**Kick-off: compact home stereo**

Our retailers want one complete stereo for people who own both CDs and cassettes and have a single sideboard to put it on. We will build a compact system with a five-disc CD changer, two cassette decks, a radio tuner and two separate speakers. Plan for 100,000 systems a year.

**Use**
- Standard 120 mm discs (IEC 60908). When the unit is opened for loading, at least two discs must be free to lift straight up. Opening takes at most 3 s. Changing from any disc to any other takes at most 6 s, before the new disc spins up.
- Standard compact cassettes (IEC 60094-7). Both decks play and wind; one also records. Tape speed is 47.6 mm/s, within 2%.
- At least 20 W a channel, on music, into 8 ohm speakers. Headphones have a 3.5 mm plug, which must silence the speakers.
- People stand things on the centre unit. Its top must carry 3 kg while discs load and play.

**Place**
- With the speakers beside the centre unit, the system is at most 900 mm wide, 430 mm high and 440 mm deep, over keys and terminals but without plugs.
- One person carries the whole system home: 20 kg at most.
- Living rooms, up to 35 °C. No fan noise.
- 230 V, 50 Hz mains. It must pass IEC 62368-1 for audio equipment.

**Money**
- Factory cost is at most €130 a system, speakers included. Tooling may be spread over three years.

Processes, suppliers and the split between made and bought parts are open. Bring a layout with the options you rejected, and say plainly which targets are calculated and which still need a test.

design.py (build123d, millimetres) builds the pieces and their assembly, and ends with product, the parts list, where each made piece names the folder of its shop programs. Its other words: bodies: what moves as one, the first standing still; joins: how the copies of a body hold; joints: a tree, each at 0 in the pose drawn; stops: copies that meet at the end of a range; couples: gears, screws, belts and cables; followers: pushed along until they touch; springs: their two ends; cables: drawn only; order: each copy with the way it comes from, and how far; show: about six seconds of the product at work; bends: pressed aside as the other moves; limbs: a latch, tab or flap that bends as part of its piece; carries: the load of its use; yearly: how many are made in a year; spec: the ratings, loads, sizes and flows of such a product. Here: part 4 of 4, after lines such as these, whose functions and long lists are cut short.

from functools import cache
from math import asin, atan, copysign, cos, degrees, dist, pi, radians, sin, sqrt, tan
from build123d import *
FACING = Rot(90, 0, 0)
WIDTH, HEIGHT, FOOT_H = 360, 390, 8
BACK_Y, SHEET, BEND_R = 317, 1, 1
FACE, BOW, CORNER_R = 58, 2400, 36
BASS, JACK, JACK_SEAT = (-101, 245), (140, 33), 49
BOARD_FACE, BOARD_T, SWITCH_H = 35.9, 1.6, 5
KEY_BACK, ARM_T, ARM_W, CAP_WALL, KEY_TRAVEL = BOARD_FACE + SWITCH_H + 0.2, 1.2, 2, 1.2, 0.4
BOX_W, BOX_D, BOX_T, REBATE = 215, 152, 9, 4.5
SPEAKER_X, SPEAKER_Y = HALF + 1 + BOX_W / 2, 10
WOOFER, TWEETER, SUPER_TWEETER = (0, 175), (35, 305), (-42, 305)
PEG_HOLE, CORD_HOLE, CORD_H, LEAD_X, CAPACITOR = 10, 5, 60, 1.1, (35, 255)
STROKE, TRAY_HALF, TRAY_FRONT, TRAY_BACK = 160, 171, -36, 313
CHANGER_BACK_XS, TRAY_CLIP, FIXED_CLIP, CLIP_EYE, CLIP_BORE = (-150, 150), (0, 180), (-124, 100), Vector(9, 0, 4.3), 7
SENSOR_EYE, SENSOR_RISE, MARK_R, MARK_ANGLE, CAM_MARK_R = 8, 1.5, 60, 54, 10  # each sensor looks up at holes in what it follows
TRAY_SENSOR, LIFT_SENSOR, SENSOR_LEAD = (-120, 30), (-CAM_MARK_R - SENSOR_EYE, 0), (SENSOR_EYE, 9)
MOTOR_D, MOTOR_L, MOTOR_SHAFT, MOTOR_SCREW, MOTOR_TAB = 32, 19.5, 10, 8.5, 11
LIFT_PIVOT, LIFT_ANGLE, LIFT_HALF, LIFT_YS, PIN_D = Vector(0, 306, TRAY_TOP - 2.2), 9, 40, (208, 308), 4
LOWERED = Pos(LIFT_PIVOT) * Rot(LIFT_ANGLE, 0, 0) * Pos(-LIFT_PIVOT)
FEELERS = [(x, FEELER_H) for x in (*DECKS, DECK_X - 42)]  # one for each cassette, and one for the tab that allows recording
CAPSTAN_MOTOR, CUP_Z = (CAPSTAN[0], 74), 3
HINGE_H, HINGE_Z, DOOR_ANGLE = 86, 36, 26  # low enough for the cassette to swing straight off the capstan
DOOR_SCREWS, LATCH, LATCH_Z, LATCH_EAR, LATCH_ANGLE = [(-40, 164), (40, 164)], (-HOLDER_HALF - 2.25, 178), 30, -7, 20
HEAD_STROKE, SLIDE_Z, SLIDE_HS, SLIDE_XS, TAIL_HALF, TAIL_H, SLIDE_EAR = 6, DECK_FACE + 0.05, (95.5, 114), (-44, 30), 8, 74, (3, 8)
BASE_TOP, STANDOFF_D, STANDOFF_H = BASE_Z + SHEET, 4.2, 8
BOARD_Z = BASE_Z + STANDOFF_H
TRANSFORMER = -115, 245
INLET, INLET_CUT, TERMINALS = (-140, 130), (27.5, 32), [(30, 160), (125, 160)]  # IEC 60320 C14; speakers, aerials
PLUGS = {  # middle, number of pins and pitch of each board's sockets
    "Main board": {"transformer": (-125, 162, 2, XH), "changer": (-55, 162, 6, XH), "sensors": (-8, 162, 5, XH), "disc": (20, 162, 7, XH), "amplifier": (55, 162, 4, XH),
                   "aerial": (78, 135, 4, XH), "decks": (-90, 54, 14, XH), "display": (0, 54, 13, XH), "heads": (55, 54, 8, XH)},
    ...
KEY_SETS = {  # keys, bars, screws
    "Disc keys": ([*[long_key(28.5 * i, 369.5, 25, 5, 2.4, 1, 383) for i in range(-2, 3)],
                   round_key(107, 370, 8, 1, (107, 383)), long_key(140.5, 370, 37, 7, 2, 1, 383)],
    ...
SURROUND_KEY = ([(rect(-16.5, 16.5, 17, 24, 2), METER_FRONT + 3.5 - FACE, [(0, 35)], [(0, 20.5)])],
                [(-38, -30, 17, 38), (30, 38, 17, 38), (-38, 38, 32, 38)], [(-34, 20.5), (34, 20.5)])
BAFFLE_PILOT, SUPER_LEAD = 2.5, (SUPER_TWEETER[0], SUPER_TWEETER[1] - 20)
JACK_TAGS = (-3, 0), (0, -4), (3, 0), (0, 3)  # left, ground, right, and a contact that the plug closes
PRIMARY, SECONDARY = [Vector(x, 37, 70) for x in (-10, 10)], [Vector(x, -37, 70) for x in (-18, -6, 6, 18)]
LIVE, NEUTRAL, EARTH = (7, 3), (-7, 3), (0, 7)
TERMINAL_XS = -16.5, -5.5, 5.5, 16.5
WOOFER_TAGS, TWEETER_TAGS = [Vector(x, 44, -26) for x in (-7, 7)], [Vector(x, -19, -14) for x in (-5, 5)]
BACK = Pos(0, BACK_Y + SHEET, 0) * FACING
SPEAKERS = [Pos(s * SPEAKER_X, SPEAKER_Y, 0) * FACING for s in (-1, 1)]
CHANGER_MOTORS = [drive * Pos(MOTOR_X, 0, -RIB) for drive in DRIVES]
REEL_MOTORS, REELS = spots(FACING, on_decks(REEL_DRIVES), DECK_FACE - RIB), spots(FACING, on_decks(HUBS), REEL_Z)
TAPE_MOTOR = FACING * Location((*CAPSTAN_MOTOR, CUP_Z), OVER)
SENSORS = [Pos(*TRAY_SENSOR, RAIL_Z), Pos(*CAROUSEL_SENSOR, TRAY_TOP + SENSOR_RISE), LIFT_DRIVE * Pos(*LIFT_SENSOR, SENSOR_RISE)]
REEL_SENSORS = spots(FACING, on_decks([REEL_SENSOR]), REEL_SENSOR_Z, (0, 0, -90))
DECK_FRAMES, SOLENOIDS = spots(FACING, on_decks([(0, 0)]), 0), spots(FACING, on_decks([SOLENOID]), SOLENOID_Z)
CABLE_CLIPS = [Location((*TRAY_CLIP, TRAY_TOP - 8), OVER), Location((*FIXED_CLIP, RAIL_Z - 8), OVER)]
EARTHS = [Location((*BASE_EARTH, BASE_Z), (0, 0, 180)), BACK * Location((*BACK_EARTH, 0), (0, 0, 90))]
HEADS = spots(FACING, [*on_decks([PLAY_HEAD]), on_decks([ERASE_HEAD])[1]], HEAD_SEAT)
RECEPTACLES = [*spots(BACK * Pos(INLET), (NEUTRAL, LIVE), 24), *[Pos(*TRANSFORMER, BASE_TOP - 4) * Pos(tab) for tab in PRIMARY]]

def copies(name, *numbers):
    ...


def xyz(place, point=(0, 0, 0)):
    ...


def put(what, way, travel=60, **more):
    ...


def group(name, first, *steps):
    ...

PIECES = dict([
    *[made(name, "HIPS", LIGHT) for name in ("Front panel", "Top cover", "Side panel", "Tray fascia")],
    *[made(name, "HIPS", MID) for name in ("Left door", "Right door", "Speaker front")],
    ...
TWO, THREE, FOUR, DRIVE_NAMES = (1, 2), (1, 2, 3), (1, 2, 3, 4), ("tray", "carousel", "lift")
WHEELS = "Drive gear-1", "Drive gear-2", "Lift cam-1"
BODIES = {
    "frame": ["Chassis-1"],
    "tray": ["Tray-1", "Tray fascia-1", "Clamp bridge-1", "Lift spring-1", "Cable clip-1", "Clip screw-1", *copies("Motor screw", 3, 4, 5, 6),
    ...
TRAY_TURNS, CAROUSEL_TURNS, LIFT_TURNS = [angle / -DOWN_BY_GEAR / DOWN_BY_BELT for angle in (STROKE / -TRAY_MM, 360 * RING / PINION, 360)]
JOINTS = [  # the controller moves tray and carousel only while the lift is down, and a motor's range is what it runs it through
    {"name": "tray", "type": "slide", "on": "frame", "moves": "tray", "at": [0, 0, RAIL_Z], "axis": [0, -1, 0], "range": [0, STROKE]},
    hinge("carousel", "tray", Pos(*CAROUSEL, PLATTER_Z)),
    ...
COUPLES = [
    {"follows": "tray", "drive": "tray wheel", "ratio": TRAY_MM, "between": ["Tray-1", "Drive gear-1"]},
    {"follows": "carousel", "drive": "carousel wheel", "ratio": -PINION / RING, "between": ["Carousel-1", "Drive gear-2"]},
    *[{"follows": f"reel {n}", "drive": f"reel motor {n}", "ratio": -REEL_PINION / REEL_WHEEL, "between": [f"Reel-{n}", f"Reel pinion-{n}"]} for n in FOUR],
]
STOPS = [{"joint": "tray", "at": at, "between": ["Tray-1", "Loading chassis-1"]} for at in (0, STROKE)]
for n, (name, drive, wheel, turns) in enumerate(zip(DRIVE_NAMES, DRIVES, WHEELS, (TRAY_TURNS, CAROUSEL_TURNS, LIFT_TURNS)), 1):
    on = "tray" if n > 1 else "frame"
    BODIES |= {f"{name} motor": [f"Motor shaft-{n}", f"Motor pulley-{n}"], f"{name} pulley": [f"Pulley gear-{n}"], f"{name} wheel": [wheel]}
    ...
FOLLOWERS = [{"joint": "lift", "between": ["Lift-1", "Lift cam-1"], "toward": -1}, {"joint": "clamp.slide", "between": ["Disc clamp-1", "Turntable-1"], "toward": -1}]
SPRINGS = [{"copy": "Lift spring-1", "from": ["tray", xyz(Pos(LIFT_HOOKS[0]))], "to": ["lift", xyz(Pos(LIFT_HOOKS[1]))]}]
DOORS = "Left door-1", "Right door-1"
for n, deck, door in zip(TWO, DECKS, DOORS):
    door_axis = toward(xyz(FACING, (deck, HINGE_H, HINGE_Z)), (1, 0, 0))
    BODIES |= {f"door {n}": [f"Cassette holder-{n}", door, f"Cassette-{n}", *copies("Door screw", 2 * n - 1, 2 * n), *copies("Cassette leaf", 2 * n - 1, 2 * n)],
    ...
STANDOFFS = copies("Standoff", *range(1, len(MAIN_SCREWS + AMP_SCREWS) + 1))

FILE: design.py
JOINS = [
    ["Display window-1", "Front panel-1", "glue"], ["Meter window-1", "Meter bezel-1", "glue"], ["Display-1", "Display board-1", "solder"], ["Thermal switch-1", "Amplifier board-1", "solder"],
    ["Clamp cap-1", "Disc clamp-1", "weld"],  # by ultrasound, in a shear joint
    ["Motor pulley-4", "Capstan motor shaft-1", "press"], ["Mains inlet-1", "Back board-1", "snap"], ["Light guide-1", "Meter bezel-1", "glue"],
    *[[f"Receptacle-{n}", "Mains inlet-1" if n < 3 else "Transformer-1", "press"] for n in FOUR],
    ["Earth stud-2", "Back board-1", "press"], *[[copy, "Chassis-1", "press"] for copy in ("Earth stud-1", *STANDOFFS)],
    *[[f"Motor pulley-{n}", f"Motor shaft-{n}", "press"] for n in (1, 2, 3)],
    *[join for n in FOUR for join in ([f"Foot pad-{n}", f"Foot-{n}", "glue"], [f"Reel pinion-{n}", f"Reel motor shaft-{n}", "press"],
                                      [f"Stud-{n}", "Deck chassis-1", "press"], [f"Disc-{n}", "Carousel-1", "rests"],
                                      [f"Capstan bush-{n}", "Deck chassis-1", "press"], [f"Port cushion-{n}", f"Baffle-{(n + 1) // 2}", "glue"],
                                      [f"Amplifier chip-{n}", "Amplifier board-1", "solder"])],
]
for n in TWO:
    walls = copies("Speaker side", 2 * n - 1, 2 * n), copies("Speaker end", 2 * n - 1, 2 * n)
    JOINS += [[f"{a}-{n}", f"{b}-{n}", how] for a, b, how in (
        ("Flywheel", "Capstan", "press"), ("Cassette", "Cassette holder", "rests"), ("Speaker front", "Baffle", "glue"), ("Sealant", "Speaker back", "glue"),
        ("Grille cloth", "Grille frame", "glue"), ("Super tweeter", "Baffle", "glue"), ("Capacitor", "Baffle", "glue"))]
    JOINS += [[f"Stud-{n + 4}", f"Head slide-{n}", "press"], [f"Sealant-{n + 2}", f"Baffle-{n}", "glue"], *[[side, end, "glue"] for side in walls[0] for end in walls[1]],
              *[[f"{panel}-{n}", wall, "glue"] for panel in ("Baffle", "Speaker back") for wall in walls[0] + walls[1]],
              *[[socket, f"Grille frame-{n}", "press"] for socket in copies("Grille socket", *range(4 * n - 3, 4 * n + 1))]]  # the grille pulls off by hand

UP, DOWN, FRONT, REAR, LEFT, RIGHT = [0, 0, 1], [0, 0, -1], [0, -1, 0], [0, 1, 0], [-1, 0, 0], [1, 0, 0]
TILTED = xyz(Rot(LIFT_ANGLE, 0, 0), UP)


def drive_steps(n):
    return [put([f"Motor-{n}", f"Motor shaft-{n}"], DOWN), put(copies("Motor screw", 2 * n - 1, 2 * n), UP), put(f"Motor pulley-{n}", UP),
            put(f"Pulley gear-{n}", UP), {"put": [f"Changer belt-{n}"], "in_place": "wound"}, put(WHEELS[n - 1], UP), put(f"Gear screw-{n}", UP)]


def speaker_steps(n):
    (left, right), (foot, top) = copies("Speaker side", 2 * n - 1, 2 * n), copies("Speaker end", 2 * n - 1, 2 * n)
    return [
        group(f"baffle {n}", f"Baffle-{n}", put([f"{name}-{n}" for name in ("Woofer", "Tweeter", "Super tweeter")], FRONT, 80),
              put(copies("Driver screw", *range(6 * n - 5, 6 * n + 1)), FRONT), put(f"Capacitor-{n}", REAR), put(copies("Port cushion", 2 * n - 1, 2 * n), FRONT),
              {"put": [f"Sealant-{n + 2}"], "in_place": "poured"}),
        group(f"speaker front {n}", f"Speaker front-{n}", put(copies("Grille socket", *range(4 * n - 3, 4 * n + 1)), FRONT)),
        group(f"grille {n}", f"Grille frame-{n}", put(f"Grille cloth-{n}", FRONT)),
        group(f"speaker {n}", foot, put([left, right], UP, 400), put(top, UP), put(f"Speaker back-{n}", REAR), {"put": [f"Sealant-{n}"], "in_place": "poured"},
              put(f"@baffle {n}", FRONT, 80), put(f"@speaker front {n}", FRONT), put(f"@grille {n}", FRONT)),
        put(f"@speaker {n}", (LEFT, RIGHT)[n - 1])]


def earth_steps(n, inside, outside):
    return [put(f"Earth stud-{n}", outside), *[put(f"Earth {part}-{n}", inside) for part in ("washer", "terminal", "nut")]]


ORDER = [  # the user puts the discs and the cassettes in, by the open tray and door
    *[group(f"flywheel {n}", f"Flywheel-{n}", put(f"Capstan-{n}", FRONT)) for n in TWO],
    *[group(f"door {n}", f"Cassette holder-{n}", put(f"Door spring-{n}", LEFT, 10), put(copies("Cassette leaf", 2 * n - 1, 2 * n), FRONT), put(DOORS[n - 1], FRONT),
            put(copies("Door screw", 2 * n - 1, 2 * n), REAR), put(f"Cassette-{n}", UP, 90)) for n in TWO],
    *[group(f"pinch arm {n}", [f"Pinch arm-{n}", f"Pinch roller-{n}"], {"put": [f"Pinch spring-{n}"], "in_place": "threaded"}) for n in TWO],
    group("tape deck", "Deck chassis-1", put(copies("Capstan bush", 1, 2), FRONT), put(copies("Capstan bush", 3, 4), REAR),
          put(copies("Reel", *FOUR), FRONT), put(copies("Stud", *FOUR), FRONT), put(copies("Sensor", 4, 5), REAR), put(copies("Sensor screw", 4, 5), REAR),
          *[put([f"Reel motor-{n}", f"Reel motor shaft-{n}"], REAR) for n in FOUR], put(copies("Motor screw", *range(7, 15)), FRONT), put(copies("Reel pinion", *FOUR), FRONT),
          *[put([f"Feeler switch-{n}", f"Feeler-{n}"], FRONT) for n in THREE], put(copies("Feeler screw"), REAR),
          put(["Capstan motor-1", "Capstan motor shaft-1"], FRONT), put(copies("Motor screw", 15, 16), REAR), put("Motor pulley-4", REAR),
          {"put": copies("Head slide", *TWO), "path": [[0, 0, HEAD_STROKE + 3], [0, -40, 0]]}, *[put([f"Solenoid-{n}", f"Plunger-{n}"], FRONT) for n in TWO],
          put(copies("Solenoid screw"), REAR), put(copies("Slide spring", *TWO), FRONT), *[put(f"@flywheel {n}", REAR) for n in TWO],
          {"put": copies("Capstan clip", *TWO), "path": [[0, 0, 5], [0, -30, 0]]}, *[{"put": [f"Tape belt-{n}"], "in_place": "wound"} for n in TWO],
          put([*copies("Tape head", *TWO), "Erase head-1"], FRONT), put(copies("Head screw"), FRONT), *[put(f"@pinch arm {n}", FRONT) for n in TWO], put(copies("Stud", 5, 6), FRONT),
          *[put([f"Latch-{n}", f"Latch jaw-{n}"], FRONT) for n in TWO], put(copies("Latch screw"), REAR), put(copies("Stop screw"), FRONT),
          *[{"put": [f"@door {n}"], "path": [[0, -11, 0], [0, 0, -6.5], [0, -50, 0]], "aside": {f"Latch jaw-{n}": [0, 0, 3]}} for n in TWO],  # the jaw swings aside
          put(copies("Hinge screw"), FRONT)),
    group("meter", "Meter bezel-1", put("Meter window-1", FRONT), put("Light guide-1", REAR), put("Surround key-1", REAR), put(copies("Surround screw"), REAR),
          put("Meter board-1", REAR), put(copies("Panel board screw", 14, 15), REAR)),
    group("display", "Display board-1", put("Display-1", FRONT)),
    group("front", "Front panel-1", put("Display window-1", FRONT), put([f"{name}-1" for name in KEY_SETS], REAR), put("@meter", REAR, 80), put(copies("Key screw"), REAR),
          put("Headphone socket-1", REAR), put("Socket nut-1", FRONT), put("@display", REAR), put("Switch board-1", REAR),
          put(copies("Panel board screw", *range(1, 14)), REAR), put("@tape deck", REAR, 80), put(copies("Deck screw"), REAR)),
    group("CD unit", ["CD mechanism-1", "Turntable-1"], put(copies("Cushion", *FOUR), TILTED)),
    group("lift", "Lift-1", put("@CD unit", TILTED), put(copies("Cushion screw"), TILTED)),
    group("clamp", "Disc clamp-1", put("Clamp magnet-1", UP), put("Clamp bridge-1", UP), put("Clamp cap-1", UP)),
    group("tray", "Tray-1", put(copies("Sensor", 2, 3), UP), put(copies("Sensor screw", 2, 3), UP), *drive_steps(2), *drive_steps(3),
          put("@lift", UP), put(copies("Pivot screw"), UP), put("Carousel-1", UP), put("Carousel screw-1", UP),
          put(copies("Disc", *FOUR), UP), put("@clamp", UP), put(copies("Bridge screw"), UP), put("Lift spring-1", UP),
          put("Cable clip-1", DOWN), put("Clip screw-1", DOWN)),
    group("changer", "Loading chassis-1", *drive_steps(1), put("Sensor-1", UP), put("Sensor screw-1", UP), put("Cable clip-2", DOWN), put("Clip screw-2", DOWN),
          put("@tray", UP, 80), put(copies("Guide screw"), DOWN)),
    group("amplifier", "Amplifier board-1", put([*copies("Amplifier chip", *FOUR), "Thermal switch-1"], UP)),
    group("back", "Back board-1", *earth_steps(2, FRONT, REAR), put(["Mains inlet-1", *copies("Terminal", *TWO)], REAR), put(copies("Terminal screw"), REAR),
          put(copies("Receptacle", 1, 2), FRONT)),
    {"put": ["Chassis-1"]}, put(STANDOFFS, DOWN), *earth_steps(1, UP, DOWN),
    put(["Transformer-1", "Heat sink-1"], UP, 400), put(copies("Transformer screw") + copies("Sink screw"), DOWN), put(copies("Receptacle", 3, 4), UP),
    put("@amplifier", UP, 400), put(copies("Chip screw"), FRONT, 320),
    put("@front", FRONT, 80), {"put": copies("Front screw"), "path": [[0, 55, 0], [0, 0, 400]]}, put("Main board-1", UP, 400), put(copies("Board screw"), UP, 400),
    put(copies("Foot", *FOUR), DOWN), put(copies("Foot screw"), DOWN), put(copies("Foot pad", *FOUR), DOWN),
    put("Side panel-1", LEFT), put("Side panel-2", RIGHT), put(copies("Side screw", 1, 3), LEFT), put(copies("Side screw", 5, 7), RIGHT),
    put("@changer", REAR, 400), put(copies("Side screw", 2, 4), LEFT), put(copies("Side screw", 6, 8), RIGHT), put(copies("Changer screw"), REAR, 400),
    put("Tray fascia-1", FRONT), {"put": copies("Fascia screw"), "path": [[0, 48, 0], [0, 0, 60]]},
    put("@back", REAR), put(copies("Back screw"), REAR),
    {"put": ["Top cover-1"], "path": [[0, 6, 0], [0, 0, 40]]}, put(copies("Top screw"), REAR),
    *speaker_steps(1), *speaker_steps(2),
]


def pad(board, plug, pin=0):
    """Where a wire leaves one pin of a board's socket, or a cable its middle; and a point straight out from there."""
    x, y, pins, pitch = PLUGS[board][plug]
    x += pitch * (pin - (pins + 1) / 2) * bool(pin)
    if board in ("Main board", "Amplifier board"):
        return [(x, y, BOARD_Z + BOARD_T + rise) for rise in (1, 30)]
    return [(x, BOARD_T - BOARD_FACE + rise, y) for rise in (1, 10)]


def main(plug, pin=0):
    return pad("Main board", plug, pin)


def amplifier(plug, pin=0):
    return pad("Amplifier board", plug, pin)


def along(place, *points):
    return [xyz(place, point) for point in points]


def wire(d, colour, start, end=(), on="frame", strand=None):
    """From a terminal by the points of start, then by those of end, backward, to another terminal; a strand of the tray's loom passes its clips."""
    stops = [*[(on, point) for point in start], *(loom(strand) if strand is not None else ()), *[("frame", point) for point in end[::-1]]]
    points = [Vector(point) for _, point in stops]
    ways = [(points[min(i + 1, len(points) - 1)] - point).normalized() + (point - points[max(i - 1, 0)]).normalized() if 0 < i < len(points) - 1
            else points[1] - point if i == 0 else point - points[-2] for i, point in enumerate(points)]
    return {"d": d, "finish": f"{colour} plastic", "through": [[body, xyz(Pos(point)), xyz(Pos(way.normalized()))] for (body, _), point, way in zip(stops, points, ways)]}


def loom(strand):
    """The tray's nine leads are gripped on the tray and on the loading chassis, and hang in a loop between the two."""
    eye = CLIP_EYE + Vector(0, 0, 2.4 * bool(strand)).rotate(Axis.Y, 45 * strand)
    moving, fixed = [along(clip * Pos(eye), *[(0, s * y, z) for y, z in ((-20, 12), (-6, 0), (6, 0), (20, 12))]) for clip, s in zip(CABLE_CLIPS, (1, -1))]
    return [*[("tray", point) for point in moving], ("frame", (eye.X - 65, 80, eye.Z + 190)), *[("frame", point) for point in fixed]]


def tags(place, x, y, z, reach):
    return along(place, (x, y, z), (x, y, z + reach))


def under_deck(x):
    return along(FACING, (x, 42, -10), (x, 42, 20), (x, 52, 29))


CORE, PAIR = 1.2, ((-1, "red"), (1, "black"))
COIL = Pos(*TRANSFORMER, BASE_TOP)

CABLES = [  # all
    *[wire(2.4, colour, *[tags(at, 0, 0, 18, 10) for at in RECEPTACLES[i::2]]) for i, colour in enumerate(("blue", "brown"))],
    *[wire(2.4, "green-yellow", tags(BACK * Pos(INLET), *EARTH, 30, 25), along(at * Pos(0, 0, SHEET + 2.65), (16, 0, 0), (34, 0, 0)) + by)
      for at, by in zip(EARTHS, ([(-92, 300, 60), (-85, 290, 120)], []))],
    *[wire(1.8, "yellow", along(COIL, tag, tag + (0, -14, 10)), (main, amplifier)[i // 2]("transformer", i % 2 + 1)) for i, tag in enumerate(SECONDARY)],
    wire(4, "grey", pad("Display board", "main") + [(20, 30, 230)], main("display")),
    wire(3, "grey", pad("Display board", "meter") + [(60, 22, 220), (5, 22, 60)], pad("Meter board", "display")),
    wire(1.6, "grey", pad("Switch board", "display") + [(-164, -27, 377), *[(-174.4, -29, z) for z in (366, 361, 304, 299)], (-164, -20, 286), (-135, -6, 280), (-106, -8, 276)], pad("Display board", "switches")),
    wire(3, "grey", main("amplifier"), amplifier("main")),
    *[wire(d, colour, tags(LOWERED, x, 294, LIFT_PIVOT.Z - 11.5, -25), main("disc", pin), "lift", strand)
      for strand, (d, colour, x, pin) in enumerate(((3, "grey", 15, 5), (CORE, "red", -17, 1), (CORE, "black", -13, 2)))],
    *[wire(2, "grey", along(at, (SENSOR_EYE, 3.5, 1.2), (SENSOR_EYE, 6.5, 1.4), *[(*SENSOR_LEAD, z) for z in (-0.5, -4, -24)]), main("sensors", pin), body, strand)
      for at, pin, body, strand in zip(SENSORS, (3, 4, 5), ("frame", "tray", "tray"), (None, 3, 4))],
    *[wire(2, "grey", along(at, (SENSOR_EYE, 0, 0.4), (SENSOR_EYE, 0, -12), (-25, 0, -12)), pad("Display board", "decks", pin)) for pin, at in enumerate(REEL_SENSORS, 3)],
    *[wire(CORE, colour, along(FACING * Pos(at), (x, 2.2, 28), (x, 6, 27), (x, 14, 16)), pad("Display board", "decks", pin))
      for line, at in enumerate(FEELERS, 5) for colour, x, pin in (("grey", 2, line), ("black", -2, 2))],
    *[wire(CORE, colour, along(FACING * Pos(JACK), (x, y, JACK_SEAT - 13), (x, 7 + y / 2, 27), (x, 10 + y / 2, 0)), amplifier("phones", pin))
      for pin, ((x, y), colour) in enumerate(zip(JACK_TAGS, ("white", "black", "red", "blue")), 1)],
    *[wire(1.6, "white", tags(BACK * Pos(at), x, 0, 6, 45), board(plug, pin))
      for at, board, plug in zip(TERMINALS, (amplifier, main), ("speakers", "aerial")) for pin, x in enumerate(TERMINAL_XS, 1)],
    *[wire(2, "grey", along(head, (-3, -3.5, 4), (-9, -14, 3)), main("heads", pin) + under_deck(head.position.X - 12), body)
      for head, pin, body in zip(HEADS, (2, 5, 7), ("heads 1", "heads 2", "heads 2"))],
]

for i, (s, colour) in enumerate(PAIR, 1):
    tab = s * MOTOR_TAB, 0, -MOTOR_L - 1.5
    CABLES += [wire(CORE, colour, tags(at, *tab, -20), main("changer", 2 * n + i), *[("tray", 2 * n + i + 2), ()][not n]) for n, at in enumerate(CHANGER_MOTORS)]
    CABLES += [wire(CORE, colour, tags(at, *tab, -22), main("decks", 2 * n + (3 - i if n % 2 else i))) for n, at in enumerate(REEL_MOTORS, 3)]  # the left ones cross over, to wind back
    CABLES += [wire(CORE, colour, along(at, (6 * s, -15, 5)), main("decks", 2 * n + i) + under_deck(at.position.X + 6 * s)) for n, at in enumerate(SOLENOIDS, 1)]
    CABLES.append(wire(CORE, colour, tags(TAPE_MOTOR, *tab, -5), main("decks", i) + under_deck(CAPSTAN_MOTOR[0] + tab[0])))
    for n, speaker in enumerate(SPEAKERS):
        woofer, tweeter = tags(speaker * Pos(WOOFER), *WOOFER_TAGS[i - 1], -12), tags(speaker * Pos(TWEETER), *TWEETER_TAGS[i - 1], -14)
        capacitor = [tags(speaker * Pos(CAPACITOR), x, 0, -BOX_T - 11, -10) for x in (-4, 4)]
        cord = along(speaker * Pos(s * LEAD_X, CORD_H), (0, -20, -BOX_D - 170), (0, 0, -BOX_D - 15), (0, 0, 20 - BOX_D), (0, 130, -75))
        CABLES += [wire(1.8, colour, tags(BACK * Pos(TERMINALS[0]), TERMINAL_XS[2 * n + i - 1], 0, -10, -22) + cord, woofer),
                   *[wire(CORE, colour, *ends) for ends in ([(woofer, capacitor[0]), (capacitor[1], tweeter)] if s < 0 else [(woofer, tweeter)])],
                   wire(1.8, colour, tweeter, along(speaker * Pos(SUPER_LEAD) * Pos(s * LEAD_X, 0), (0, 7, 2), (0, 1, 3), (0, 0, -1), (0, 0, -12), (0, 0, -22)))]

LIMBS = []
for name, (keys, _, _) in {**KEY_SETS, "Surround key": SURROUND_KEY}.items():
    for n, (shape, _, anchors, switches) in enumerate(keys, 1):
        box, anchor, switch = shape.bounding_box(), Vector(anchors[0]), Vector(switches[0])
        way = max(map(Vector, (LEFT, RIGHT, FRONT, REAR)), key=(switch - anchor).dot)  # along the arm, toward the key
        root = anchor + way * 3.1
        corners = [box.min - (0.1, 0.1), box.max + (0.1, 0.1), *[Vector(at) + (box.center() - Vector(at)).normalized() * 3.3 for at in anchors]]
        if len(anchors) > 1:  # a rocker twists both its arms
            root, way = box.center(), (switch - box.center()).normalized()
        angle = degrees(KEY_TRAVEL / (switch - root).dot(way))
        LIMBS.append({"name": f"{name.lower().removesuffix('s')} {n}", "of": f"{name}-1", "range": [-angle * (len(anchors) - 1), angle],
                      "at": xyz(FACING, (root.X, root.Y, KEY_BACK + ARM_T / 2)), "axis": xyz(FACING, (-way.Y, way.X, 0)),
                      "box": [[end(at.X for at in corners), end(at.Y for at in corners), z] for end, z in ((min, KEY_BACK - 1), (max, FACE + 14))]})

product = {
    "name": "Compact stereo with five-disc changer",
    "yearly": 100000,
    "pieces": PIECES,
    "bodies": BODIES,
    "joins": JOINS,
    "joints": JOINTS,
    "stops": STOPS,
    "couples": COUPLES,
    "followers": FOLLOWERS,
    "springs": SPRINGS,
    "bends": [[f"Cassette leaf-{n}", f"Cassette-{(n + 1) // 2}"] for n in FOUR],
    "carries": [{"on": ["Top cover-1"], "newtons": 30}],  # a record player
    "limbs": LIMBS,
    "cables": CABLES,
    "order": ORDER,
    "spec": {"size": [2 * SPEAKER_X + BOX_W, None, HEIGHT], "grams": 14100, "volts": 230, "watts": 170,
             "work": [{"drive": "tray motor", "by": "motor", "out": "tray", "travel": STROKE, "newtons": 3.5, "rated": 2.1}]},
    "show": [
        {"light": True, "seconds": 0.5},
        {"move": {"lift motor": LIFT_TURNS / 2, "plunger 2": HEAD_STROKE}, "seconds": 0.5},
        {"move": {"turntable": 1440, "capstan motor": 7200, "reel motor 4": -720}, "seconds": 0.7, "steady": True},
        {"move": {"lift motor": 0, "plunger 2": 0}, "seconds": 0.3},
        {"move": {"tray motor": TRAY_TURNS}, "seconds": 1.2},
        {"move": {"carousel motor": CAROUSEL_TURNS}, "seconds": 1.6},
        {"move": {"tray motor": 0}, "seconds": 0.9},
        {"move": {"latch 1": LATCH_ANGLE, "latch 2": LATCH_ANGLE}, "seconds": 0.1},
        {"move": {"door 1": DOOR_ANGLE, "door 2": DOOR_ANGLE}, "seconds": 0.7},
    ],
}
